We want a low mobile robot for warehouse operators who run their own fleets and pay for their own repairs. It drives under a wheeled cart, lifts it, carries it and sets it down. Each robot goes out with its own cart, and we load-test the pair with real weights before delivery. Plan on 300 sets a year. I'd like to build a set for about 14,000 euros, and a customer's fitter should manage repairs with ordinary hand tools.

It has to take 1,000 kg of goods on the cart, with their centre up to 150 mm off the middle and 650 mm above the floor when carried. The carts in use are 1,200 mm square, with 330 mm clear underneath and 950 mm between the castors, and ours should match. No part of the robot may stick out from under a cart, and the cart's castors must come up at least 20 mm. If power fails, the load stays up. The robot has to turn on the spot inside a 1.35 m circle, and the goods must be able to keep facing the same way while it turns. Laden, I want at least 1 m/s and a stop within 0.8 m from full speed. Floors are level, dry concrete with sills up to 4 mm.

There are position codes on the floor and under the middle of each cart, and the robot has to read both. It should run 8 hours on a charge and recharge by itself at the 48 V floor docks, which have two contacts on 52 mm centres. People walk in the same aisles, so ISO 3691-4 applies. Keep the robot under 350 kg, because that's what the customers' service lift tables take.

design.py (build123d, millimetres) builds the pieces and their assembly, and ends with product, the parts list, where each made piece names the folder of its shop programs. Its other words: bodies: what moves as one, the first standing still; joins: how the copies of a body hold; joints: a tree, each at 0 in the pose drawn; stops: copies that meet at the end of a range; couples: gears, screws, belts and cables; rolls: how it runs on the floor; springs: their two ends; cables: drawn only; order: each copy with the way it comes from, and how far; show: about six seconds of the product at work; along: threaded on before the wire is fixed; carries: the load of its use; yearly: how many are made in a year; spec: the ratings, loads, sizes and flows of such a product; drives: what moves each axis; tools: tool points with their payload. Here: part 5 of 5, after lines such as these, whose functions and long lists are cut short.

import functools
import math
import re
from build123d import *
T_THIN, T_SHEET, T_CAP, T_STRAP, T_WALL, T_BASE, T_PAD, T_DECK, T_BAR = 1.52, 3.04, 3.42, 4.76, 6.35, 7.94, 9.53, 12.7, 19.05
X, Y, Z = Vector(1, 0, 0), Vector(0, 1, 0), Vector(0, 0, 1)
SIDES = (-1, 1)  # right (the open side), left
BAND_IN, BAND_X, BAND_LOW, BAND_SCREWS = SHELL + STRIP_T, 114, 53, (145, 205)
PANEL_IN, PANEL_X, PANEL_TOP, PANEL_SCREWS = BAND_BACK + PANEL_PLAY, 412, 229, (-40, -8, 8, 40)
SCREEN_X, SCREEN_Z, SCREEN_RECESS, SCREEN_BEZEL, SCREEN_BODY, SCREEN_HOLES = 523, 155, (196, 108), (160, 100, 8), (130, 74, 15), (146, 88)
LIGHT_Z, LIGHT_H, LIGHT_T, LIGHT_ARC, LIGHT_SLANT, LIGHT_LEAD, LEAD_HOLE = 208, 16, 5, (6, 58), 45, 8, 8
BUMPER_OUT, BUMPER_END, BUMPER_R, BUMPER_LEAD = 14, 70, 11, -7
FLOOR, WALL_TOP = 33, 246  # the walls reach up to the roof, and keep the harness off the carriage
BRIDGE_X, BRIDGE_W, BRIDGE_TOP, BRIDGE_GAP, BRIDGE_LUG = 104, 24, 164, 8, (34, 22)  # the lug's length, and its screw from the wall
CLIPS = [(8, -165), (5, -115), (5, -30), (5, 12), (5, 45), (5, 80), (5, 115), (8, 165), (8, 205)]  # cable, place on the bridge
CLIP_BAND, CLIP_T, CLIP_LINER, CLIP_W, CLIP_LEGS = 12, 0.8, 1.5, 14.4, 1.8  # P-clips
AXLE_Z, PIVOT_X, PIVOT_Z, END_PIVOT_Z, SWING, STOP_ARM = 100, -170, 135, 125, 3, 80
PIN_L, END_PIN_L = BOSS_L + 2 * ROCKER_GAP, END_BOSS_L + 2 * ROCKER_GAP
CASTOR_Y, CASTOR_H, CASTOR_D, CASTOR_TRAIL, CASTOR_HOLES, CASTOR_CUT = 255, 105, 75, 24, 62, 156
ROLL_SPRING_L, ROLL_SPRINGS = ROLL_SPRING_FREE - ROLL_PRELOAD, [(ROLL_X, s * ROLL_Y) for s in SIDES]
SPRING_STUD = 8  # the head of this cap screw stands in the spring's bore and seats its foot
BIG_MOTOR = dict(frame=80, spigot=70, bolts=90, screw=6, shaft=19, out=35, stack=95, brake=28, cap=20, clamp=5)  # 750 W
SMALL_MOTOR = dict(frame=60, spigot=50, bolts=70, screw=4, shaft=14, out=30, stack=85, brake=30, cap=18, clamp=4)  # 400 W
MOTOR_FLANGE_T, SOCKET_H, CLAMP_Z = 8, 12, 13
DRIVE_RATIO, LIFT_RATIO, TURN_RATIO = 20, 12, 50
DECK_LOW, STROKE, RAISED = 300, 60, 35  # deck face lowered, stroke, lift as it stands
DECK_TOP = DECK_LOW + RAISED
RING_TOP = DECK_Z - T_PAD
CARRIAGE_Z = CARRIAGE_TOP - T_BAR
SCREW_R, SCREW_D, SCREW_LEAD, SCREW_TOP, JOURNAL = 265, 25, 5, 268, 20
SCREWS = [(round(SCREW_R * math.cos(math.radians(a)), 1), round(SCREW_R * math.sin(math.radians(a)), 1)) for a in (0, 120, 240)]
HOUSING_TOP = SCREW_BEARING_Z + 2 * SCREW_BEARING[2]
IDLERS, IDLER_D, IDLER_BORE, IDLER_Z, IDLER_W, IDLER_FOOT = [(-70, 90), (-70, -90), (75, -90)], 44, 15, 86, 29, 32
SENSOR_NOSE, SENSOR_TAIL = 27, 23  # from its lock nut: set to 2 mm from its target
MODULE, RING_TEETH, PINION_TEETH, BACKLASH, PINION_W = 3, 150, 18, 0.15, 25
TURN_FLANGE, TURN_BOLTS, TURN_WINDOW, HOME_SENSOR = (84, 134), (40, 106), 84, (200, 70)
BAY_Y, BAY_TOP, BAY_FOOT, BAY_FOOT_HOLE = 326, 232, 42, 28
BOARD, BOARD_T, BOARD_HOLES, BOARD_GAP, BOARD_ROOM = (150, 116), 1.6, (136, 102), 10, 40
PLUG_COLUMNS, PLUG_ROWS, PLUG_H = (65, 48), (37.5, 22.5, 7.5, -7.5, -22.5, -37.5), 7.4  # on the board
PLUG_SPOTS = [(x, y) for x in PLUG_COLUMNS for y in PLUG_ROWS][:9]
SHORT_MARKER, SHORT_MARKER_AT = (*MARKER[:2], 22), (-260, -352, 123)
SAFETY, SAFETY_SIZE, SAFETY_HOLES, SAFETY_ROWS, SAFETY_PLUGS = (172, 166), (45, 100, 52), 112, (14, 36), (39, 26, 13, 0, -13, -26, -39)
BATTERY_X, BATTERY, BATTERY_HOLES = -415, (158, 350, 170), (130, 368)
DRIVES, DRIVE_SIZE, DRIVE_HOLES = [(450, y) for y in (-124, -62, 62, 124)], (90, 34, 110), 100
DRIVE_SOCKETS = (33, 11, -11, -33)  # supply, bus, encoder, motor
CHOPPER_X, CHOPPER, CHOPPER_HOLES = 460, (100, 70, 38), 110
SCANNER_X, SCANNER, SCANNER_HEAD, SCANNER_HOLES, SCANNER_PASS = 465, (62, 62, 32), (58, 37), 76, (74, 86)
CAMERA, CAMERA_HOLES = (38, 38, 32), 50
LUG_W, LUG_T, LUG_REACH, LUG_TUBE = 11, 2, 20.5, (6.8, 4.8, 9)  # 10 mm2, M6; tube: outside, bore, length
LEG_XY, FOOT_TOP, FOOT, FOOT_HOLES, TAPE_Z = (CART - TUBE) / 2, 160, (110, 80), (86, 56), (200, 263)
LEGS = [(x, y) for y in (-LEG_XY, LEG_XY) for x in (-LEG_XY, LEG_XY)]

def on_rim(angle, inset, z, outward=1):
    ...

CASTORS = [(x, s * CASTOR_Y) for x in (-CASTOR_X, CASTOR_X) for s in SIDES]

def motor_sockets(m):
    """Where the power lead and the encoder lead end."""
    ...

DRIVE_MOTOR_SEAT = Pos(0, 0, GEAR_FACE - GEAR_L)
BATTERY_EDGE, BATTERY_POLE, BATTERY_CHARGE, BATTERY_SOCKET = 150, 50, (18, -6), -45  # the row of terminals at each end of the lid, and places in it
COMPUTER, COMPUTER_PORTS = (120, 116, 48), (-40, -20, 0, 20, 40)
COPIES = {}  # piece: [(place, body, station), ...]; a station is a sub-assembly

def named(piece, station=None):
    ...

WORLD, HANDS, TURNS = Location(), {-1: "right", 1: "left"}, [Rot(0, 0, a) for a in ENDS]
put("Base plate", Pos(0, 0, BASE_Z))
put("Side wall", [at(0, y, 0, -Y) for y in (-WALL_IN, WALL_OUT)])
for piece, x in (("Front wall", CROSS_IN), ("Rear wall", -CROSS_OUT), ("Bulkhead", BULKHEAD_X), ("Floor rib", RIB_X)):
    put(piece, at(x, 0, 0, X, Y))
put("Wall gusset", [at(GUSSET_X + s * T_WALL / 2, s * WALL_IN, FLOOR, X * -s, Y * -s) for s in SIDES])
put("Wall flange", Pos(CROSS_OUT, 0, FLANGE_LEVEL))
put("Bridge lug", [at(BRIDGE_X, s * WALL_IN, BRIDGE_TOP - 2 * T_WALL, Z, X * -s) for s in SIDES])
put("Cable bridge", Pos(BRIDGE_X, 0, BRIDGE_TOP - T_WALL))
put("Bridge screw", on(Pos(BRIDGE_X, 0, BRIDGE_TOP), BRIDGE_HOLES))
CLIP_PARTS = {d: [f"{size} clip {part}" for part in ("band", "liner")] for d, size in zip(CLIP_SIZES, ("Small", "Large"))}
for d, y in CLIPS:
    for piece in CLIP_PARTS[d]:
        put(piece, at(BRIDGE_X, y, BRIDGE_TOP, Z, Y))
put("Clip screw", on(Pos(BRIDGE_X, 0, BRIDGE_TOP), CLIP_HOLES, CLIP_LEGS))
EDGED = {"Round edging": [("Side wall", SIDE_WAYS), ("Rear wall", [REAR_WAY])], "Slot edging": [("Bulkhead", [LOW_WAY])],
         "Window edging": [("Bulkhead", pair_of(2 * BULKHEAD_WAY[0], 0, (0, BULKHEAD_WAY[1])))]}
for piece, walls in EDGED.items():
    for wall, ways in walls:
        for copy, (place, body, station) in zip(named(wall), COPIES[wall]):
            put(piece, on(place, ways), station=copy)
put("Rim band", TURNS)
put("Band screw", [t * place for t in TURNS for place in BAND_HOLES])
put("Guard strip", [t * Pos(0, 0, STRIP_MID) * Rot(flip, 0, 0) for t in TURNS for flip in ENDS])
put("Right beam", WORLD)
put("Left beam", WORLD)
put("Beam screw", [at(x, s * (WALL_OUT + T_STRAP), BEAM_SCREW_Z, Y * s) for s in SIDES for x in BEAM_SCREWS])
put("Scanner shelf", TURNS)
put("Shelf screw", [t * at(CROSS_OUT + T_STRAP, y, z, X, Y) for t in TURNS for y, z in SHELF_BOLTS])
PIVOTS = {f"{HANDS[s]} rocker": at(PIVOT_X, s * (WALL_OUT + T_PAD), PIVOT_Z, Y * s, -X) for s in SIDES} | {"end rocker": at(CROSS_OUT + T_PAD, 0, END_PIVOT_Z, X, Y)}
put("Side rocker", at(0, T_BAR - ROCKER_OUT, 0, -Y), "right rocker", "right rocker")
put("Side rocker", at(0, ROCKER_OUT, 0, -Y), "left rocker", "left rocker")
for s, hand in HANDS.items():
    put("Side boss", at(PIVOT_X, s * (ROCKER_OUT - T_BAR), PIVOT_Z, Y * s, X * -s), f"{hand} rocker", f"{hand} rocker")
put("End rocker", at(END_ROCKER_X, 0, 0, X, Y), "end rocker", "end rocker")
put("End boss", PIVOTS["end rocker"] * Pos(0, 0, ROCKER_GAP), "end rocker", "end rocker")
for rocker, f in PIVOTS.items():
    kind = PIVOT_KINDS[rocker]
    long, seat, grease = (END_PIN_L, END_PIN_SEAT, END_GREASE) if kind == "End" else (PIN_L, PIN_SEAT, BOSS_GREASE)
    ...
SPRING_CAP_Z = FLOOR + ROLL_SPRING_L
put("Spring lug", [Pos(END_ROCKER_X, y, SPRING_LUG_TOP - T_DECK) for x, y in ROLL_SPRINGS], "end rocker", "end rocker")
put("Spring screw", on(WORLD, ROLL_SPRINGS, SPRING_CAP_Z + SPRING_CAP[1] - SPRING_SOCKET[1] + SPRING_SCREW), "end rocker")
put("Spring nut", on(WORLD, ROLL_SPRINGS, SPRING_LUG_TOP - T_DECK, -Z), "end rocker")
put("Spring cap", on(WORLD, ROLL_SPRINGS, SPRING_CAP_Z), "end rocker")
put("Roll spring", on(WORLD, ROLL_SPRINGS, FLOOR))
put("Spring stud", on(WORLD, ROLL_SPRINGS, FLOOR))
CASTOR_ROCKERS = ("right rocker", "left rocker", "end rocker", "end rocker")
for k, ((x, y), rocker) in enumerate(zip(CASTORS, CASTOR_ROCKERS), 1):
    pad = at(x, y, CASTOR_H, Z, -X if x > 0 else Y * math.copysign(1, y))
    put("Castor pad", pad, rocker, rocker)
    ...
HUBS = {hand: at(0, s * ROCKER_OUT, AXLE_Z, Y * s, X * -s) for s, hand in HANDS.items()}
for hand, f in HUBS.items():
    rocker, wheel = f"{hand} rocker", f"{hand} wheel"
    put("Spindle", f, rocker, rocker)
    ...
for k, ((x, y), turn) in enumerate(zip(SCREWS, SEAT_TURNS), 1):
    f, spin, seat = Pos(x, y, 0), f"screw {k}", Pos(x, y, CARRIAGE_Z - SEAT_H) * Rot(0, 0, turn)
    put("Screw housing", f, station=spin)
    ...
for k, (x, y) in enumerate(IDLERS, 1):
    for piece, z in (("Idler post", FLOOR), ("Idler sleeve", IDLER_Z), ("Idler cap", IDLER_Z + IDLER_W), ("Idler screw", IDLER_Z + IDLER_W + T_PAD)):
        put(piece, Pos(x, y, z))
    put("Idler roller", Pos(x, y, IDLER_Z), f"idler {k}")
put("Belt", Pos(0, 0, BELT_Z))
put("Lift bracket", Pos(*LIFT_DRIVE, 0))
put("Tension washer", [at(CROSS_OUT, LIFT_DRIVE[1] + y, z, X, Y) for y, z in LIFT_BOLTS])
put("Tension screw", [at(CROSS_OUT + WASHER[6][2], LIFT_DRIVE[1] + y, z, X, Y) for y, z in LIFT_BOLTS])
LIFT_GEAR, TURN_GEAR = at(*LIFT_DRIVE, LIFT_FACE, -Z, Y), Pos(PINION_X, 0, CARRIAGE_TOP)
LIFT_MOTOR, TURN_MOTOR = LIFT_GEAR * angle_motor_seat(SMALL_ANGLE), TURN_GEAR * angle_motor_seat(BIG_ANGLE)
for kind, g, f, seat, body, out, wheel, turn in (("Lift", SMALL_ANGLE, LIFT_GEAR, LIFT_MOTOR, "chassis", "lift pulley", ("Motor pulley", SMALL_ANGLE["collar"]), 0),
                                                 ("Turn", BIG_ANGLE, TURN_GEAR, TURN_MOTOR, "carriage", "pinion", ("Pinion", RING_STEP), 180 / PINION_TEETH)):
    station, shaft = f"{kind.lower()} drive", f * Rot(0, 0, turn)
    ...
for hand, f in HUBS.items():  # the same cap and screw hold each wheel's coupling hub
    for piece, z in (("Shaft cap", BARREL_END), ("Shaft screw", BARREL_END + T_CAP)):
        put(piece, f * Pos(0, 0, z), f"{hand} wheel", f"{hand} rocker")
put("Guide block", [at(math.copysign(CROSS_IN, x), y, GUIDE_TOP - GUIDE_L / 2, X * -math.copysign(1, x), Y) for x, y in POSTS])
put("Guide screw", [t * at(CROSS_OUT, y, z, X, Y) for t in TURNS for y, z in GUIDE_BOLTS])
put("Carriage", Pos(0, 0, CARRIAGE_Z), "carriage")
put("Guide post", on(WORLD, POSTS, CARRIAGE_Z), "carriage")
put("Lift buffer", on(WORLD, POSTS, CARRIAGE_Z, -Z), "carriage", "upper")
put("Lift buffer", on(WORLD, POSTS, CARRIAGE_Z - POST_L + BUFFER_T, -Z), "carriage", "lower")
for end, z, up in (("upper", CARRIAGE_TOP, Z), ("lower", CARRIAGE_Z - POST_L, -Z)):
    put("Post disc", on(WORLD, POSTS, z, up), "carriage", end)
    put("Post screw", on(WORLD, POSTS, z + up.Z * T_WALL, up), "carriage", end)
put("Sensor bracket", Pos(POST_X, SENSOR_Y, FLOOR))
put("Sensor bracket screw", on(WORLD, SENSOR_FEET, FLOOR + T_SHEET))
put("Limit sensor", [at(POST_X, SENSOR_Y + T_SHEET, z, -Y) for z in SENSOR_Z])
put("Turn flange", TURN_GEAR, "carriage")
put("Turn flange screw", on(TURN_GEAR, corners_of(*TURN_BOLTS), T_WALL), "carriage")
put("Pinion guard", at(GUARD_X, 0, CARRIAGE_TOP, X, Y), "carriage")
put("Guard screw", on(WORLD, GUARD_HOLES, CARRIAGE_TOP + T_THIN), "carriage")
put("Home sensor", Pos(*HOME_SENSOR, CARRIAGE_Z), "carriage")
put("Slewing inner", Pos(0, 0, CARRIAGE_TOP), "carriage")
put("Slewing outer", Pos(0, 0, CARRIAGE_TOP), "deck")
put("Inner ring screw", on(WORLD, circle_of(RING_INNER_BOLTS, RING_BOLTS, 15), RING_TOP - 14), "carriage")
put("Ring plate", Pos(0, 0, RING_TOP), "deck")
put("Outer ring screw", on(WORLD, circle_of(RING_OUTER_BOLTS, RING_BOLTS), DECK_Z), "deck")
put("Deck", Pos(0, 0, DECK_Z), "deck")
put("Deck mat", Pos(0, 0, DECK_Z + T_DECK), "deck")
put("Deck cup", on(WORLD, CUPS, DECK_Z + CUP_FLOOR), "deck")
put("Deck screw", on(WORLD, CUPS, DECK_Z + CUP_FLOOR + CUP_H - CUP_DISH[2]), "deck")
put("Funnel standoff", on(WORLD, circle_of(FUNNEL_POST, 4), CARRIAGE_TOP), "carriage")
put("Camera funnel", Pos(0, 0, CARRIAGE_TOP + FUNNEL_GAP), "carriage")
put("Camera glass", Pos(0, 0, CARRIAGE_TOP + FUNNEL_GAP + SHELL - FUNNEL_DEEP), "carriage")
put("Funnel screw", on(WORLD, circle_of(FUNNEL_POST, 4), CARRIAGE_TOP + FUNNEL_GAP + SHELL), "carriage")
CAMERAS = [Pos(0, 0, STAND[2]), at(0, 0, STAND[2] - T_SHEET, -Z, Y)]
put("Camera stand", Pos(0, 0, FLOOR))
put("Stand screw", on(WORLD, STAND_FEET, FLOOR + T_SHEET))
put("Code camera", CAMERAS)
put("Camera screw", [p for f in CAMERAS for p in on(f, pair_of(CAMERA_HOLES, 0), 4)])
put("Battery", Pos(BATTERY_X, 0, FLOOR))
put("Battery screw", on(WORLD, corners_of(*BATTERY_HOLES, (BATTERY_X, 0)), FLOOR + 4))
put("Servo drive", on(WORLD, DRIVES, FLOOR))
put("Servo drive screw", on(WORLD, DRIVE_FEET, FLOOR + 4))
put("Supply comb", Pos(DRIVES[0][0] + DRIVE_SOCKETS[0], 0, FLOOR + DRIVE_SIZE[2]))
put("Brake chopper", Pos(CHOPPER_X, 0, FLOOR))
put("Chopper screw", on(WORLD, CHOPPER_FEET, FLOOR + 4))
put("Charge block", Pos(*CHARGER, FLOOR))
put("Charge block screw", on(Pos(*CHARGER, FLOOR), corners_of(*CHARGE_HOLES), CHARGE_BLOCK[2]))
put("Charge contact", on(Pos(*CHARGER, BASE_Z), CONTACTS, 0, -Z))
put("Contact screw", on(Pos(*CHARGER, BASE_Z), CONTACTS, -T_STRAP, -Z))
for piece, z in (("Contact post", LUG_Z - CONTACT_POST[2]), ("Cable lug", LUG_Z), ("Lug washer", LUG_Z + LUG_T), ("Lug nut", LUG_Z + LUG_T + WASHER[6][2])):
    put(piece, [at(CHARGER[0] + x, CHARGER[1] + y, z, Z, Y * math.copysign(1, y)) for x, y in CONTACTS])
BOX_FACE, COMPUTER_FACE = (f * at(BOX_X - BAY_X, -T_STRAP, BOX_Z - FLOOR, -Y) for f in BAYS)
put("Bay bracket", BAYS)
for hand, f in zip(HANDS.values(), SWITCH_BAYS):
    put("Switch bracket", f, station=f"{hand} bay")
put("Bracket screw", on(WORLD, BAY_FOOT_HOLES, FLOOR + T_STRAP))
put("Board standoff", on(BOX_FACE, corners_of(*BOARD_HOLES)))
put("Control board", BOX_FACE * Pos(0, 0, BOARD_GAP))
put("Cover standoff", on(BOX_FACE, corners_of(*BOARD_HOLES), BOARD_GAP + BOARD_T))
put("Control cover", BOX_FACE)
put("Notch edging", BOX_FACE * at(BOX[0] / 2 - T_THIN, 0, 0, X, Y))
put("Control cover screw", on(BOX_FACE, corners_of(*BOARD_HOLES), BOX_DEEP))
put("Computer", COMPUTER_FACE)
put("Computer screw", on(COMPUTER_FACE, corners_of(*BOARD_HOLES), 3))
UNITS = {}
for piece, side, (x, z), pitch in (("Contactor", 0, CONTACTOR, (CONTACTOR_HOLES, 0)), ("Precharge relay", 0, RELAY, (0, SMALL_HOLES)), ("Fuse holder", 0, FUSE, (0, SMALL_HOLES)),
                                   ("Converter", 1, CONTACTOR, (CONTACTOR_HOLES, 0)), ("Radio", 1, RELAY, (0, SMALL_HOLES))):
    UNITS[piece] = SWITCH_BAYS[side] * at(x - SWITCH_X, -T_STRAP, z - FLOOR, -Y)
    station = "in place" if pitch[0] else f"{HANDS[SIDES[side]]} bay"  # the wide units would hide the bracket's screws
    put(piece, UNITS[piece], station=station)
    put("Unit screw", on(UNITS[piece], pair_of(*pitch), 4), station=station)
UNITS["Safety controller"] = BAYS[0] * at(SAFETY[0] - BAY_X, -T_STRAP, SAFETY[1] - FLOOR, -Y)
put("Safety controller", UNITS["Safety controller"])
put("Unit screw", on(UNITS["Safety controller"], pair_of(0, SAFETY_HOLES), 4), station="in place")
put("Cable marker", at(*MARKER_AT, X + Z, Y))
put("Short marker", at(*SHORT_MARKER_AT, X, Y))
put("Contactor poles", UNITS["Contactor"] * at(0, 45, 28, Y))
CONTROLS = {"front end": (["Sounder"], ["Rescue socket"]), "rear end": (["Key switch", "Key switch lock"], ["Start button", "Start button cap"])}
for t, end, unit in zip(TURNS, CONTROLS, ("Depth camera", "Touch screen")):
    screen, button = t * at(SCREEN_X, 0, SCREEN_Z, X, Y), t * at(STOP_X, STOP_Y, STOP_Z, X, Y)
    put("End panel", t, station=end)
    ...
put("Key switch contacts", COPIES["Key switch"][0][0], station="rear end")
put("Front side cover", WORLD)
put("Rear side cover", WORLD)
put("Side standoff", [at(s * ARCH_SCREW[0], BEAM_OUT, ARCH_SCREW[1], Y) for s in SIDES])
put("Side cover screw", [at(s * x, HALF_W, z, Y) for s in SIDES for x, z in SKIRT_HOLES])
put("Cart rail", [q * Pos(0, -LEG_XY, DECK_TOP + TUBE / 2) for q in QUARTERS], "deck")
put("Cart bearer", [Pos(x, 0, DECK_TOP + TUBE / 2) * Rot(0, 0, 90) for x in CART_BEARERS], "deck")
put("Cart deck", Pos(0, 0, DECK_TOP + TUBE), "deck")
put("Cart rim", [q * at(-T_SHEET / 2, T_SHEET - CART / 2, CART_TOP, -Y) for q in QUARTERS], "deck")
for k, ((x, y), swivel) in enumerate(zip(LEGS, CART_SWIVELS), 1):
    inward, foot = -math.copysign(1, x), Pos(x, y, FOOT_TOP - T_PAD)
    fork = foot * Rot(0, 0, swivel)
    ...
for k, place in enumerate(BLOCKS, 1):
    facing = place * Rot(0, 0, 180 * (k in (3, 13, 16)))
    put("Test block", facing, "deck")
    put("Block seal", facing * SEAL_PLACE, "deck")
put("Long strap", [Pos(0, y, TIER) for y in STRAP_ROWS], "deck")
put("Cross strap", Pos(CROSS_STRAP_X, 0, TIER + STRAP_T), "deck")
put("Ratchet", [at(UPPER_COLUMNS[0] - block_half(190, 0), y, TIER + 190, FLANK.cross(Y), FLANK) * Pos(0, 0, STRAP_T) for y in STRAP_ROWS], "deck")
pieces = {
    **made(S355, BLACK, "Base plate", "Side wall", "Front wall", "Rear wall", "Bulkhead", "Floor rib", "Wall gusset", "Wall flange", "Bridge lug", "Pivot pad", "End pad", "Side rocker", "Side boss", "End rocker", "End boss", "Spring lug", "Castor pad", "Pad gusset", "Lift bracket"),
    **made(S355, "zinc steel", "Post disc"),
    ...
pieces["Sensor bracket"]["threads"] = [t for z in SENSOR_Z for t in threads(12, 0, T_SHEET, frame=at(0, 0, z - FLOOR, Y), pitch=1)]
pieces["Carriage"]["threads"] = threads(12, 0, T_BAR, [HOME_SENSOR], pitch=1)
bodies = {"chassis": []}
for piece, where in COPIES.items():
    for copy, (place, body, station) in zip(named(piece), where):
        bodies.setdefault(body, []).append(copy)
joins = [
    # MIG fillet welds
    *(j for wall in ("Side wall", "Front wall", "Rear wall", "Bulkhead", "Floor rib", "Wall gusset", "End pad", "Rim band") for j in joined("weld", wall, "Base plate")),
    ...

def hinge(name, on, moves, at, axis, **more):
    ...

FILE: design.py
joints = [
    *(hinge(r, "chassis", r, f.position, X if r == "end rocker" else Y, range=[-SWING, SWING], holds_by="load") for r, f in PIVOTS.items()),  # the floor sets them
    *(hinge(f"{hand} drive", f"{hand} rocker", f"{hand} wheel", f.position, Y) for hand, f in HUBS.items()),
    *(hinge(f"{hand} rotor", f"{hand} rocker", f"{hand} rotor", f.position, Y) for hand, f in HUBS.items()),
    *(hinge(f"swivel {k}", rocker, f"fork {k}", (x, y, CASTOR_H), Z) for k, ((x, y), rocker) in enumerate(zip(CASTORS, CASTOR_ROCKERS), 1)),
    *(hinge(body, fork, body, place.position, Y) for place, body, fork in COPIES["Castor wheel"]),
    {"name": "lift", "type": "slide", "on": "chassis", "moves": "carriage", "at": [0, 0, CARRIAGE_Z], "axis": [0, 0, 1], "range": [-RAISED, STROKE - RAISED]},
    *(hinge(f"screw {k}", "chassis", f"screw {k}", (x, y, HOUSING_TOP), Z) for k, (x, y) in enumerate(SCREWS, 1)),
    *(hinge(f"idler {k}", "chassis", f"idler {k}", (x, y, IDLER_Z), Z) for k, (x, y) in enumerate(IDLERS, 1)),
    hinge("lift pulley", "chassis", "lift pulley", LIFT_GEAR.position, Z), hinge("lift rotor", "chassis", "lift rotor", LIFT_MOTOR.position, Y),
    hinge("turntable", "carriage", "deck", (0, 0, RING_TOP), Z),
    hinge("pinion", "carriage", "pinion", TURN_GEAR.position, Z), hinge("turn rotor", "carriage", "turn rotor", TURN_MOTOR.position, X),
    *({"name": body, "type": "slide", "on": "chassis", "moves": body, "at": list(place.position), "axis": [-math.copysign(1, place.position.X), 0, 0], "range": [0, travel]}
      for piece, travel in (("Stop button head", 5), ("Start button cap", 3)) for place, body, station in COPIES[piece]),
    hinge("key switch", "chassis", "key switch", COPIES["Key switch"][0][0].position, X, range=[-45, 45]),
    *(hinge(f"cart swivel {k}", "deck", f"cart fork {k}", (x, y, FOOT_TOP), Z) for k, (x, y) in enumerate(LEGS, 1)),
    *(hinge(f"cart wheel {k}", f"cart fork {k}", body, place.position, [round(v, 6) for v in Plane(place).z_dir]) for k, (place, body, station) in enumerate(COPIES["Cart tyre"], 1)),
]
couples = [
    *({"follows": f"{hand} rotor", "drive": f"{hand} drive", "ratio": DRIVE_RATIO, "between": [f"Drive reducer input-{k}", f"Drive reducer output-{k}"], "unit": True} for k, hand in enumerate(HUBS, 1)),
    *({"follows": f"screw {k}", "drive": "lift", "ratio": -360 / SCREW_LEAD, "between": [f"Ball screw-{k}", f"Ball nut-{k}"], "unit": True} for k in (1, 2, 3)),
    {"follows": "lift pulley", "drive": "screw 1", "between": ["Motor pulley-1", "Screw pulley-1"], "belt": "Belt-1"},  # the same belt drives screws 2 and 3, which are listed as following the lift
    *({"follows": f"idler {k}", "drive": f"screw {j}", "between": [f"Idler roller-{k}", f"Screw pulley-{j}"], "belt": "Belt-1", "crossed": True} for k, j in ((1, 2), (2, 3), (3, 1))),
    {"follows": "lift rotor", "drive": "lift pulley", "ratio": LIFT_RATIO, "between": ["Lift reducer input-1", "Lift reducer output-1"], "unit": True},
    {"follows": "pinion", "drive": "turntable", "ratio": -RING_TEETH / PINION_TEETH, "between": ["Pinion-1", "Slewing outer-1"]},
    {"follows": "turn rotor", "drive": "pinion", "ratio": TURN_RATIO, "between": ["Turn reducer input-1", "Turn reducer output-1"], "unit": True},
]


def fit(parts, travel, way=Z, station=None, singly=False, then=None):
    """Steps for a piece, or for the parts of one unit: one for each way that its copies come from. way is in the first part's own frame;
    then gives the further moves out, from where a copy lies."""
    parts, steps = [parts] if isinstance(parts, str) else parts, {}
    places = [c[0] for c in COPIES[parts[0]] if station in (None, c[2])]
    for k, (place, *together) in enumerate(zip(places, *(named(p, station) for p in parts))):
        side = tuple(round(v, 4) + 0 for v in (place * Pos(way)).position - place.position)
        moves = {"path": [list(Vector(side) * travel), *map(list, then(place.position))]} if then else {"from": list(side), "travel": travel}
        steps.setdefault((str(moves), k * (singly or len(parts) > 1)), {"put": [], **moves})["put"].extend(together)
    return list(steps.values())


def step(pieces, way=None, travel=0, **more):
    return {"put": [c for p in pieces.split(", ") for c in ([p] if p[0] == "@" or p[-1].isdigit() else named(p))], **({"from": list(way), "travel": travel} if way else {}), **more}


def first(*parts, station=None):
    return {"put": [named(p, station)[0] for p in parts]}


def motor_parts(size):
    return [f"{size} {p}" for p in ("stator", "rotor", "brake", "encoder")]


def bearing_parts(kind):
    return [f"{kind} bearing {p}" for p in ("inner", "outer", "balls")]


def rocker_steps(s):
    """Boss, lugs and pads welded on, then the bushes pressed in from both sides."""
    plate = [first("End rocker"), *fit("End boss", 25), *fit("Spring lug", 30, -Z)] if s == "end rocker" else [first("Side rocker", station=s), *fit("Side boss", 25, Z, s)]
    return [*plate, *fit("Castor pad", 30, -Z, s), *fit("Pad gusset", 50, Y, s), *fit("Pivot bush", 25, Z, s), *fit("Grease nipple", 10, Z, s)]


def drive_steps(hand):
    s, out = f"{hand} rocker", Y * (1 if hand == "left" else -1)
    wheel = {"group": f"{hand} wheel", "steps": [first("Wheel rim", station=s), {"put": named("Tread", s), "in_place": "poured"}, *fit("Hub seal", 20, -Z, s)]}  # the tread is injected round the rim in its mould
    return [{"group": s, "steps": [
        *rocker_steps(s), *fit("Spindle", 20, Z, s), *fit("Spindle screw", 35, Z, s), *fit(["Drive reducer", "Drive reducer output", "Drive reducer input"], 110, -Z, s),
        *fit("Drive reducer screw", 40, Z, s), *fit("Wheel key", 6, X, s), *fit("Coupling hub", 35, Z, s), *fit("Shaft cap", 12, Z, s), *fit("Shaft screw", 20, Z, s),
        wheel, step(f"@{hand} wheel", out, 70), *fit(bearing_parts("Hub"), 60, Z, s), *fit("Hub circlip", 30, Z, s),
        *fit("Bearing spacer", 30, Z, s), *fit("Coupling disc", 30, Z, s), *fit("Drive flange", 35, Z, s), *fit("Flange screw", 25, Z, s), *fit("Hub cap", 10, Z, s), *fit("Cap screw", 15, Z, s)]},
        step(f"@{s}", path=[list(out * 48), [0, 0, 220]])]


def pivot_steps(s):
    """The nuts are held behind the wall; the front ones come down past a ball nut."""
    kind, long, way = ("End", END_PIN_L, [[0, 0, 55], [0, -45, 0], [0, 0, 120]]) if s == "end rocker" else ("Pivot", PIN_L, [[0, 0, 150]])
    nuts = [{"put": named(p, s), "path": way} for p in ("Pivot washer", "Pivot nut", "Stop nut")]
    return [*fit(f"{kind} pin", long + 11, Z, s), *nuts, *fit(f"{kind} screw", long + 46, Z, s), *fit("Swing stop", 55, Z, s)]


def spring_steps(k):
    """A roll spring slides in free under its lug and drops over its stud; the screw presses it afterwards."""
    return [{"group": f"roll spring {k}", "steps": [step(f"Roll spring-{k}"), step(f"Spring cap-{k}", Z, 10)]}, step(f"@roll spring {k}", path=[[0, 0, SPRING_STUD + 2], [50, 0, 0], [0, 0, 220]])]


def guide_steps(k):
    """A post goes into its bush on the bench, and gets its buffers and its lower stop."""
    return [{"group": f"guide {k}", "steps": [step(f"Guide post-{k}"), step(f"Guide block-{k}", -Z, 110), step(f"Lift buffer-{k}", Z, 25), step(f"Lift buffer-{k + 4}", -Z, 5), step(f"Post disc-{k + 4}", -Z, 8),
                                              step(f"Post screw-{k + 4}", -Z, 30)]}, step(f"@guide {k}", Z, 160)]


def screw_steps(s):
    return [{"group": s, "steps": [
        first("Ball screw", "Ball nut", station=s), *fit("Nut seat", 60, Z, s), *fit("Nut screw", 30, Z, s), *fit("Screw key", 8, X, s), *fit("Screw pulley", 80, -Z, s),
        *fit("Bearing cap", 50, -Z, s), *fit(bearing_parts("Screw"), 40, -Z, s)[::-1], *fit("Lock nut", 15, -Z, s)]},
        *fit("Screw housing", 60, -Z, s), *fit("Housing flange screw", 20, Z, s), step(f"@{s}", Z, 220), *fit("Housing screw", 65, Z, s), *fit("End cap", 10, -Z, s)]


def angle_drive_steps(kind, plate, wheel):
    s = f"{kind.lower()} drive"
    return [first(f"{kind} reducer", f"{kind} reducer output", f"{kind} reducer input"), *fit(motor_parts("Axis"), 35, -Z, s), *fit("Axis motor screw", 20, Z, s), *fit("Axis clamp screw", 45, Z, s), *plate,
            *fit(f"{kind} reducer screw", 20), *fit(f"{kind} key", 6, X), *fit(wheel, 35, Z), *fit("Shaft cap", 12, Z, s), *fit("Shaft screw", 20, Z, s)]


def panel_steps(s, window, way):
    controls = [k for parts in CONTROLS[s][::-1] for k in (*fit(parts, 45), *fit(f"{parts[0]} nut", 40, -Z))] + fit("Key switch contacts", 15, -Z, s)
    return [{"group": s, "steps": [
        first("End panel", station=s), *fit(window, 20), *fit("Screen screw", 12, Z, s), *fit("Stop plate", 25, Z, s), *fit(["Stop button", "Stop button head"], 35, Z, s), *fit("Stop button nut", 20, -Z, s),
        *fit("Stop button contacts", 15, -Z, s), *controls, *fit("Left light", 15, X, s), *fit("Right light", 15, X, s)]},
        step(f"@{s}", path=[list(way * -4), [0, 0, 200]]), *(k for p in ("Panel washer", "Panel screw") for k in fit(p, 12, Z, s, then=lambda p: [Y * math.copysign(70, -p.Y)] * (abs(p.Y) < CASTOR_Y) + [Z * 200]))]


def bay_steps(s, *units):
    return [{"group": s, "steps": [first("Switch bracket", station=s), *(k for p in units for k in fit(p, 5)), *fit("Unit screw", 10, Z, s)]}, step(f"@{s}", Z, 200)]


turn_drive = angle_drive_steps("Turn", [], "Pinion")
order = [
    # the welded frame
    step("Base plate"), step("Front wall, Rear wall", Z, 20), step("Side wall", Z, 220), *fit("Pivot pad", 20), *fit("End pad", 20), *fit("Wall flange", 20, X),
    step("Bulkhead, Floor rib, Wall gusset", Z, 220), *fit("Bridge lug", 20, Y), step("Rim band", Z, 70),
    *(s for p in EDGED for s in fit(p, 10)),
    # charging contacts
    *fit("Charge block", 230), *fit("Charge block screw", 230), *fit("Charge contact", 10), *fit("Contact screw", 45), *fit("Contact post", 230), *fit("Cable lug", 200), *fit("Lug washer", 200), *fit("Lug nut", 200),
    # guides, front screw and lift drive, while the cross walls are free
    *(s for k in (1, 2, 3, 4) for s in guide_steps(k)), *fit("Guide screw", 25), *fit("Sensor bracket", 25, Y), *fit("Sensor bracket screw", 15), *fit("Limit sensor", 30, -Z),
    *screw_steps("screw 1"),
    {"group": "lift drive", "steps": angle_drive_steps("Lift", fit("Lift bracket", 45, -Z), "Motor pulley")}, step("@lift drive", Z, 170), *fit("Tension washer", 8), *fit("Tension screw", 20),
    # rockers and wheels, the rear screws once the pivots' nuts are tight, then motors and castors
    *drive_steps("right"), *pivot_steps("right rocker"), *drive_steps("left"), *pivot_steps("left rocker"), *screw_steps("screw 2"), *screw_steps("screw 3"), *fit(motor_parts("Drive"), 40, -Z),
    *fit("Drive motor screw", 25, then=lambda p: [X * math.copysign(20, p.X), Z * 200]), *fit("Drive clamp screw", 60),
    *fit("Brake chopper", 220), *fit("Chopper screw", 220), *fit("Spring stud", 15), {"group": "end rocker", "steps": rocker_steps("end rocker")}, step("@end rocker", path=[[58, 0, 0], [0, 0, 170]]), *pivot_steps("end rocker"),
    *(s for k in (1, 2) for s in spring_steps(k)), *fit("Spring nut", 45, X, then=lambda p: [Z * 200]), *fit("Spring screw", 45, then=lambda p: [X * 45, Z * 150]),
    *({"put": [c for part in ("plate", "fork", "wheel") for c in named(f"Castor {part}", f"fork {k}")], "from": [0, 0, -1], "travel": 110} for k in (1, 2, 3, 4)),
    *fit("Castor screw", 160), *fit("Castor nut", 8, then=lambda p: [Y * math.copysign(22, p.Y - math.copysign(CASTOR_Y, p.Y)), Z * -100]),
    # idlers, belt and cameras
    *fit("Idler post", 20), *fit(["Idler sleeve", "Idler roller"], 35), *fit("Idler cap", 10), *fit("Idler screw", 105),
    step("Belt", in_place="wound"),  # it is endless, and is dropped over the screws and slipped under the motor pulley
    *fit("Cable bridge", 110), *fit("Bridge screw", 15), *(s for parts in CLIP_PARTS.values() for s in fit(parts, 15)), *fit("Clip screw", 12),
    {"group": "cameras", "steps": [step("Camera stand"), *fit("Code camera", 10), *fit("Camera screw", 12)]}, step("@cameras", Z, 190), *fit("Stand screw", 15),
    # ends and electrics
    *panel_steps("front end", "Depth camera", X), *panel_steps("rear end", "Touch screen", -X),
    *fit("Servo drive", 200), *fit("Servo drive screw", 200), *fit("Supply comb", 15), *fit("Battery", 200), *fit("Battery screw", 15), *fit("Scanner shelf", 50), *fit("Shelf screw", 15),
    *fit("Bay bracket", 60), *bay_steps("right bay", "Precharge relay", "Fuse holder"), *bay_steps("left bay", "Radio"), *fit("Bracket screw", 15),
    *fit(["Contactor", "Contactor poles"], 20), *fit("Converter", 20), *fit("Safety controller", 20), *fit("Unit screw", 10, Z, "in place"), *fit("Computer", 20), *fit("Computer screw", 10),
    *fit("Board standoff", 10), *fit("Control board", 10), *fit("Cover standoff", 10), {"group": "control cover", "steps": [step("Control cover"), *fit("Notch edging", 50, -Y)]}, step("@control cover", -Y, 55), *fit("Control cover screw", 10),
    *fit("Scanner", 10), *fit("Scanner screw", 12), step("Right beam, Left beam", Z, 110), *fit("Beam screw", 12), step("Cable marker", -Y, 60), step("Short marker", -Y, 60),
    # carriage, turntable and deck
    {"group": "carriage", "steps": [step("Carriage"), *fit("Home sensor", 30, -Z),
                                    {"group": "turn drive", "steps": turn_drive[:4]}, step("@turn drive", -Z, 60), *fit("Turn flange", 40), *fit("Turn flange screw", 25), *turn_drive[4:],
                                    step("Slewing inner, Slewing outer", Z, 45), *fit("Inner ring screw", 50), *fit("Pinion guard", 45, Y), *fit("Guard screw", 12), *fit("Funnel standoff", 12)]},
    step("@carriage", Z, 170), *fit("Seat screw", 40), *fit("Post disc", 8, Z, "upper"), *fit("Post screw", 30, Z, "upper"), *fit("Ring plate", 10), *fit("Outer ring screw", 30),
    {"group": "funnel", "steps": [step("Camera funnel"), *fit("Camera glass", 35)]}, step("@funnel", Z, 50), *fit("Funnel screw", 15),
    *fit("Beam standoff", 12), *fit("Shelf standoff", 12), *fit("Top cover", 110), *fit("Top cover screw", 15), *fit("Guard strip", 15, X + Y), *fit("Bumper", 40, X),
    *fit("Roof plug", 10), *fit("Band screw", 10),
    *fit("Side standoff", 12), step("Front side cover, Rear side cover", Y, 80), *fit("Side cover screw", 15),
    *fit("Deck", 20), *fit("Deck mat", 10), *fit("Deck cup", 15), *fit("Deck screw", 25),
    # the cart, and its load
    {"group": "cart", "steps": [step("Cart rail-1"), *fit("Cart rail", 60, Z, singly=True)[1:], *fit("Cart bearer", 60), step("Cart leg", -Z, 20), step("Cart gusset", -Z, 70), *fit("Cart foot", 20, -Z),
                                *fit("Cart deck", 20), *fit("Cart rim", 30, Y, singly=True), step("Leg tape", in_place="wound"), *fit("Leg washer", 8), *fit("Leg screw", 15),
                                *fit(["Cart castor plate", "Cart castor fork", "Cart wheel hub", "Cart tyre"], 20, -Z), *fit("Cart castor screw", 28),
                                *fit("Cart castor nut", 9, then=lambda p: [X * math.copysign(60, p.X - math.copysign(LEG_XY, p.X))])]},
    step("@cart", Z, 340), *(BLOCK_STEPS := fit(["Test block", "Block seal"], 300))[:12], step("Cross strap", in_place="tied"), *BLOCK_STEPS[12:], *fit("Ratchet", 60), step("Long strap", in_place="tied"),
]


def port(frame, point, way):
    """Where a lead ends, and the way in which it leaves."""
    spot = (frame * Pos(*point)).position
    return spot, (frame * Pos(Vector(point) + way)).position - spot


def free_loop(d, body, socket):
    """The end of a loop on its moving body; into a socket that faces up, the lead arches over from the bridge."""
    spot, way = socket
    arch = [(body, spot + (X + Z.rotate(Axis.Y, -a)) * CABLE_BEND * d, -X.rotate(Axis.Y, -a)) for a in (0, 45)]
    return arch * (way.Z > 0.5) + [(body, spot, -way)]


def lead(d, finish, start, moves, end, loop=None):
    """A cable between two ports. moves lists its corners, each by the coordinates that change; a bare letter takes the end's.
    loop is the moving body and its port, to which the cable hangs free from the last clip."""
    corners, through = [start[0]], []
    for move in moves.split():
        new = dict(re.findall(r"([xyz])([-\d.]*)", move))
        corners.append(Vector(*[float(new[a] or last) if a in new else now for a, now, last in zip("xyz", corners[-1], end[0])]))
    corners.append(end[0])
    ways = [(b - a).normalized() for a, b in zip(corners, corners[1:])]
    points = [(corners[0], ways[0])]
    for corner, a, b in zip(corners[1:], ways, ways[1:]):
        half, radius = math.radians(a.get_angle(b) / 2), CABLE_BEND * d
        reach, bulge = radius * math.tan(half), radius * (1 / math.cos(half) - 1)
        points += [(corner - a * reach, a), *[(corner + (b - a).normalized() * bulge, (a + b).normalized())] * (half > 0.3), (corner + b * reach, b)]
    for body, spot, way in [("chassis", *p) for p in points + [(end[0], ways[-1])]] + (free_loop(d, *loop) if loop else []):
        if not through or (spot - Vector(through[-1][1])).length > 2:
            through.append([body, [round(v, 2) for v in spot], [round(v, 4) for v in way]])
    return {"d": d, "finish": finish, "through": through}


def clip(k, way):
    """Where a cable leaves a clip on the bridge for its loop; way is where it comes from."""
    d, y = CLIPS[k]
    return Vector(BRIDGE_X, y, BRIDGE_TOP + CLIP_T + CLIP_LINER + d / 2) - way * CLIP_W / 2, way


def motor_port(m, seat, k):
    return port(seat * Pos(0, SOCKET_H, 0), motor_sockets(m)[k], Y)


def drive_port(k, socket, aside=0):
    return port(Pos(*DRIVES[k], FLOOR), (DRIVE_SOCKETS[socket], aside, DRIVE_SIZE[2] + SOCKET_H), Z)


def rim_port(end, angle, inset, z):
    return port(TURNS[end] * on_rim(angle, inset, z), (0, 0, 0), -Z)


CABLE_BEND, RED, DARK, PALE, GREEN = 3.6, "red rubber", "black rubber", "#d9dadc rubber", "#2f7d46 rubber"
PACK, POLES, HIGH = Pos(BATTERY_X, 0, FLOOR), COPIES["Contactor poles"][0][0], BATTERY[2] + 10
PLUS, MINUS = (port(PACK, (BATTERY_POLE, s * (BATTERY_EDGE + 11), HIGH), Y * s) for s in SIDES)
WAKE, AUX = (port(PACK, (BATTERY_SOCKET, s * (BATTERY_EDGE + 8), HIGH), Y * s) for s in SIDES)
CHARGE_IN = [port(PACK, (x, BATTERY_EDGE + 8, HIGH), Y) for x in BATTERY_CHARGE]
STUDS = [port(place, (LUG_REACH, 0, LUG_TUBE[0] / 2), X) for place, body, station in COPIES["Cable lug"]]
FUSE_IN, FUSE_OUT = (port(UNITS["Fuse holder"], (11 * s, 18, 20), X * s) for s in SIDES)
POLE_IN, POLE_OUT = (port(POLES, (23 * s, 0, 8), X * s) for s in SIDES)
COIL, FEEDBACK = port(UNITS["Contactor"], (-27, 20, 10), -X), port(UNITS["Contactor"], (0, -55, -SHORT_MARKER_AT[1] - BAY_Y - T_STRAP), -Y)
COMB = [port(COPIES["Supply comb"][0][0], (0, s * (DRIVES[-1][1] + 17), 12), Y * s) for s in SIDES]
DUMP, COMB_TAP = port(Pos(CHOPPER_X, 0, FLOOR), (DRIVES[0][0] + DRIVE_SOCKETS[0] - CHOPPER_X, 0, CHOPPER[2]), Z), port(COPIES["Supply comb"][0][0], (0, 0, 0), -Z)
RELAY_OUT, RELAY_IN = port(UNITS["Precharge relay"], (12, -10, 10), X), port(UNITS["Precharge relay"], (-12, 10, 11), -X)
PRECHARGE, POLE_TAPS = [port(UNITS["Precharge relay"], (5 * s, 30, 16 + 5 * s), Y) for s in SIDES], [port(POLES, (14 * s, 0, 22), Z) for s in SIDES]
SAFE = [port(UNITS["Safety controller"], (-SAFETY_SIZE[0] / 2 - 4, y, z), -X) for z in SAFETY_ROWS for y in SAFETY_PLUGS]
CONVERTER, RADIO = [port(UNITS["Converter"], (x, 40, 16), Y) for x in (-20, 0, 20)], port(UNITS["Radio"], (0, 30, 17), Y)
PLUGS = [port(BOX_FACE, (x, y, BOARD_GAP + BOARD_T + PLUG_H), X if x == PLUG_COLUMNS[0] else Z) for x, y in PLUG_SPOTS]
PC_FRONT, PC_REAR = ([port(COMPUTER_FACE, (s * (COMPUTER[0] / 2 + 10), y, 20), X * s) for y in COMPUTER_PORTS] for s in SIDES)
SCANNER_STOPS, SCANNERS = ([port(place, (-SCANNER[0] / 2 - 10, s * 12, 16), -X) for place, body, station in COPIES["Scanner"]] for s in SIDES)
READERS = [port(place, (CAMERA[0] / 2 + 8, 12, 22), X) for place in CAMERAS]
*WINDOWS, DEPTH_STOP = (port(t, (SCREEN_X - 10, s * SCREEN_BODY[0] / 2, SCREEN_Z + 25), Y * s) for t, s in (*zip(TURNS, (1, -1)), (WORLD, -1)))
STOPS = [port(place, (-5, 19, -39), Y) for place, body, station in COPIES["Stop button"]]
KEY_RUN, KEY_RELEASE = (port(COPIES["Key switch"][0][0], (x, 20, -37), Y) for x in (-10, 10))
START, SOUNDER, RESCUE = (port(COPIES[p][0][0], (0, 10, -25), Y) for p in ("Start button", "Sounder", "Rescue socket"))
EDGES = [rim_port(end, BUMPER_LEAD, BAND_IN, (FLOOR + BAND_LOW) / 2) for end in (0, 1)]
LIGHTS = [[rim_port(end, s * LIGHT_LEAD, PANEL_IN, LIGHT_Z + up) for s, up in ((first, -2), (first, 2), (-first, 2))] for end, first in enumerate(SIDES)]
LIMITS = [port(place, (0, 0, -SENSOR_TAIL), -Z) for place, body, station in COPIES["Limit sensor"]]
HOME = "carriage", port(Pos(*HOME_SENSOR, CARRIAGE_Z), (0, 0, -SENSOR_TAIL), -Z)

RIGHT_MOTOR, LEFT_MOTOR = ([(f"{hand} rocker", motor_port(BIG_MOTOR, f * DRIVE_MOTOR_SEAT, k)) for k in (0, 1)] for hand, f in HUBS.items())
LIFT_LEADS = [motor_port(SMALL_MOTOR, LIFT_MOTOR * Rot(0, 0, 180), k) for k in (0, 1)]
TURN_LEADS = [("carriage", motor_port(SMALL_MOTOR, TURN_MOTOR, k)) for k in (0, 1)]

# Rails: 48 V, 60 A and 120 A for 10 s (80 A fuse, 16 mm2) from the battery through the contactor to the four servo drives, each 20 A and 60 A peak; the wheels draw 98 A at most.
#   The precharge relay fills the drives' capacitors through its resistor before it closes the contactor; the brake chopper burns what a full or parted battery can't take back;
#   48 V, 30 A from the floor contacts to the battery's fused charging port, which its protection board switches;
#   24 V, 10 A from the converter, which hangs on the battery's fused auxiliary port, to the computer and the control board, and from there to the safety controller;
#   5 V, 1 A and 3.3 V, 0.3 A on the board.
# Run time: 90 % of 1,920 Wh at a mean of 207 W is 8.3 h.
# Servo drive 1: right wheel motor; 2: lift motor; 3: turntable motor; 4: left wheel motor. Each has a power lead (three phases,
#   and the brake from the drive's 24 V brake output) and an encoder lead. The bus lead (CAN, 24 V logic, safe torque off, safe speed) runs through all four to the safety controller.
# The key switch has three positions: off, run (it wakes the battery) and brakes released. The battery's CAN pair runs in the 24 V leads, looped through at the converter's plug.
#   With 24 V from outside at the rescue socket, the third position frees the brakes of a dead robot: the cart sinks slowly against the lift motor's shorted windings, and the robot can be pushed.
# The safety controller (PL d) reads both stop buttons, both scanners, the depth camera, both safety edges and the contactor's feedback, and the start button resets it.
#   It picks the scanners' fields by speed and direction, and watches the speed: 1.57 m/s empty, 1.2 m/s laden. The robot climbs sills of 5 mm at 0.3 m/s or more.
#   The scanners look out above the roof, so the robot travels with the depth camera ahead and turns on the spot. It backs only to dock, at 0.1 m/s:
#   with 50 ms to react it then stands within 9 mm, half the depth of the rear switching edge.
#   It stops with the motors (SS1: 0.6 m laden), then takes their torque off and drops the contactor, so that the brakes fall in.
# Control board: J1 24 V and battery data, J2 drive bus, J3 computer, J4 safety controller, J5 and J6 lights, J7 and J8 lift limit sensors, J9 turntable home sensor.
#   J3 is a JST PH socket and the others are JST XH, so the RS-485 lead fits no socket that carries 24 V. J1 to J4 each have a TVS array on their data pair.
# Computer: both scanners, both code cameras, depth camera, screen, sounder and radio, each fed through its lead. There is no fan.
# Side by side, the leads are tied into bundles and to the holes along the walls' tops; the ties and the plugs on the leads' ends are left out
cables = [
    # main circuit
    lead(7.5, RED, PLUS, "y-320 x-460 z x-430y", FUSE_IN),
    lead(7.5, RED, FUSE_OUT, "x-367yz128 z187", POLE_IN),
    lead(7.5, RED, POLE_OUT, "x-260 y-300 x-155 x-135z230 x110 x130z245 x425 y-175 x z", COMB[0]),
    lead(7.5, DARK, MINUS, "y300 x110 x130y320 x400 x415y290 x z", COMB[1]),
    lead(3, RED, POLE_TAPS[0], "z235 x-360 x-370y x", PRECHARGE[1]),
    lead(3, RED, POLE_TAPS[1], "z240 x-370 x-375y x", PRECHARGE[0]),
    lead(6, DARK, DUMP, "", COMB_TAP),
    lead(6, RED, STUDS[0], "y-75 x90 y65 x-310 y220 z165 x z", CHARGE_IN[0]),
    lead(6, DARK, STUDS[1], "y75 x-15 x-30z60 x-50 x-65y65 x-205 y220 x-300 z175 x-365 x-375z x", CHARGE_IN[1]),
    # motors
    lead(8, PALE, drive_port(0, 3), "z200 x340 y-320 x230 x210z x160 y", clip(0, X), RIGHT_MOTOR[0]),
    lead(7, PALE, drive_port(1, 3), "z200 x345 y-115 y-130z210 y-295 x190 x175z x130 y", LIFT_LEADS[0]),
    lead(8, PALE, drive_port(2, 3), "z200 x340 y320 x220 x200z x150 y", clip(8, X), TURN_LEADS[0]),
    lead(8, PALE, drive_port(3, 3), "z245 y295 x160 z y", clip(7, X), LEFT_MOTOR[0]),
    lead(5, GREEN, drive_port(0, 2), "z180 y-165 x340 y-295 x195 x180z160.5 x150 y-155 y-145z y", clip(1, X), RIGHT_MOTOR[1]),
    lead(5, GREEN, drive_port(1, 2), "z190 y-165 x380 y-295 x200 x185y-305 x135 y-95 y-80z y", LIFT_LEADS[1]),
    lead(5, GREEN, drive_port(2, 2), "z180 y115 x365 y295 x180 x170y300 x145 y155 y140z y", clip(5, X), TURN_LEADS[1]),
    lead(5, GREEN, drive_port(3, 2), "z180 y165 x375 y305 x170 x160y310 x135 y160 y145z y", clip(6, X), LEFT_MOTOR[1]),
    # 24 V
    lead(4, DARK, KEY_RUN, "z y-180 xy-170", WAKE),
    lead(6, DARK, AUX, "y180 y195z240 y300 x y", CONVERTER[2]),
    lead(5, DARK, CONVERTER[0], "z225 x-310 x-300y340 x100 x115z x140 x155y", PC_REAR[4]),
    lead(5, DARK, CONVERTER[1], "z y335z215 z245 y-310 x-270 x-255z230 x120 x135z245 x380 z y", PLUGS[0]),
    # board
    lead(4, DARK, PLUGS[1], "x390 y-170 x y", drive_port(0, 1, -6)),
    lead(4, DARK, drive_port(0, 1, 6), "z172 y", drive_port(1, 1, -6)),
    lead(4, DARK, drive_port(1, 1, 6), "z172 y", drive_port(2, 1, -6)),
    lead(4, DARK, drive_port(2, 1, 6), "z172 y", drive_port(3, 1, -6)),
    lead(4, DARK, PLUGS[2], "x355 x365y-355 x385 z205 y-125 y-115z220 y z", PC_FRONT[0]),
    lead(4, DARK, PLUGS[3], "x365 x375y x395 z240 x125 z", SAFE[0]),
    lead(3, DARK, LIGHTS[0][0], "x505y-206 x385 z180 y z", PLUGS[4]),
    lead(3, DARK, LIGHTS[0][1], "x505y-206 x485 y-175 x515 y180 x495y185 y", LIGHTS[0][2]),
    lead(3, DARK, LIGHTS[1][0], "x-505y-206 x-480 z235 y-320 x145 z x380 y", PLUGS[5]),
    lead(3, DARK, LIGHTS[1][1], "x-505y-206 x-485 y-80 x-505y-75 y70 x-495y80 y", LIGHTS[1][2]),
    lead(4, PALE, PLUGS[6], "y-370 x390 y-215 y-205z220 y300 z175 x260 z115 y275z105 z x", LIMITS[0]),
    lead(4, PALE, PLUGS[7], "y-370 z130 x385 y-315 x250 y-275 z65 x210 y275 z x", LIMITS[1]),
    lead(5, PALE, PLUGS[8], "y-368 x390 y-320 x220 x205z160 x145 y-275 x120y-265 y-110 y-95z y-70 x70 y", clip(2, -X), HOME),
    # stop chain
    lead(4, DARK, SCANNER_STOPS[0], "x390 y-295 x125 z y", SAFE[1]),
    lead(4, DARK, DEPTH_STOP, "y-185 x350 y-305 x155 x150z x125 y", SAFE[2]),
    lead(4, DARK, drive_port(3, 1, 6), "z180 y-115 x395 z225 y-300 x120 y z", SAFE[3]),
    lead(4, DARK, STOPS[0], "z175 x380 y-315 x215 x205z x125 y", SAFE[4]),
    lead(4, DARK, RESCUE, "z175 y155 y145z170 y-215 x375 y-310 x175 x165z x125 y", SAFE[5]),
    lead(4, DARK, EDGES[0], "x512y-180 x480 x468y-168 x412 z160 y-315 x160 x150z x125 y", SAFE[6]),
    lead(5, DARK, FEEDBACK, "z70 x-280 z123 x-228 x-213y-378 x-195 x-113z205 x-95 x-70y-350 x-52 x-37z220 x80 x95z x115 x130y", SAFE[7]),
    lead(4, DARK, RELAY_IN, "x-430 z235 x-400 x-390y x120 z", SAFE[8]),
    lead(4, DARK, RELAY_OUT, "", COIL),
    lead(4, DARK, SCANNER_STOPS[1], "x-340 y-115 x-330y-125 y-315 x115 y z", SAFE[9]),
    lead(4, DARK, STOPS[1], "z180 y185 x-330 y-285 z220 y-315 x120 z y", SAFE[10]),
    lead(4, DARK, START, "z230 y-315 x-340 x-330z215 x115 z y", SAFE[11]),
    lead(4, DARK, KEY_RELEASE, "z220 y-320 x115 z170 y z", SAFE[12]),
    lead(4, DARK, EDGES[1], "x-512y180 x-485 z170 x-330 y-290 z210 y-320 x100 z175 x120z165 z y", SAFE[13]),
    # computer
    lead(5, DARK, SCANNERS[0], "x390 y x340 x330z", PC_FRONT[4]),
    lead(5, DARK, SCANNERS[1], "x-410 x-400z220 x-350 y305 x100 x110z225 x140 y z", PC_REAR[3]),
    lead(5, DARK, WINDOWS[0], "y170 x425 x415z x380 y", PC_FRONT[3]),
    lead(5, DARK, WINDOWS[1], "y180 x-405 x-395z205 x-360 y305 x130 z y", PC_REAR[2]),
    lead(5, DARK, READERS[0], "x45 x80z168.8 x145 y65 y80z160 y310 x175 x190z175 x380 y x340 x325z", PC_FRONT[2]),
    lead(5, DARK, READERS[1], "y45 x52 x82z168.8 x140 z130 y80 y90z155 y235 x135y245 y260 y275z165 y310 z y", PC_REAR[0]),
    lead(4, DARK, SOUNDER, "z170 x380 y x335 x330z", PC_FRONT[1]),
    lead(5, DARK, RADIO, "z235 x-260 x-250z230 x120 z x150 x160y", PC_REAR[1]),
]

product = {
    "name": "Under-ride lifting robot, 1,000 kg, with its test cart",
    "yearly": 300,
    "pieces": pieces,
    "bodies": bodies,
    "joins": joins,
    "joints": joints,
    "stops": [{"joint": "lift", "at": end, "between": [buffer, "Guide block-1"]} for end, buffer in ((-RAISED, "Lift buffer-1"), (STROKE - RAISED, "Lift buffer-5"))]
    + [{"joint": r, "at": s * SWING, "between": [rocker, stop]} for r, rocker, stop in zip(PIVOTS, named("Side rocker") + named("End rocker"), named("Swing stop")) for s in (-1, 1)],
    "couples": couples,
    "springs": [{"copy": copy, "from": ["chassis", [x, y, FLOOR]], "to": ["end rocker", [x, y, SPRING_CAP_Z]]} for copy, (x, y) in zip(named("Roll spring"), ROLL_SPRINGS)],
    "drives": [
        *({"joint": f"{hand} drive", "by": [f"Drive stator-{k}", f"Drive rotor-{k}"], "rated": 45, "peak": 120, "speed": 900, "brake": True} for k, hand in enumerate(HUBS, 1)),
        {"joint": "lift", "by": ["Axis stator-1", "Axis rotor-1"], "rated": 14000, "peak": 20000, "speed": 20, "brake": True},
        {"joint": "turntable", "by": ["Axis stator-2", "Axis rotor-2"], "rated": 250, "peak": 480, "speed": 43, "brake": True}],
    "tools": [{"on": "Deck mat-1", "at": [0, 0, DECK_TOP], "payload_kg": 1000}],
    "rolls": {"along": [1, 0, 0], "wheels": [["right drive", "Tread-1"], ["left drive", "Tread-2"], *([body, copy] for (place, body, fork), copy in zip(COPIES["Castor wheel"], named("Castor wheel")))]},
    "carries": [{"on": ["Deck mat-1"], "newtons": 10000}],
    "cables": cables,
    "order": order,
    "show": [{"move": {"lift": STROKE - RAISED}, "seconds": 1.3}, {"move": {"roll": 700}, "seconds": 1.7}, {"move": {"turntable": 90}, "seconds": 2.1}, {"move": {"roll": 300}, "seconds": 1}, {"move": {"lift": 0}, "seconds": 1.3}],
    "spec": {"grams": 245000 + 84000, "volts": 48, "run_hours": 8},
}
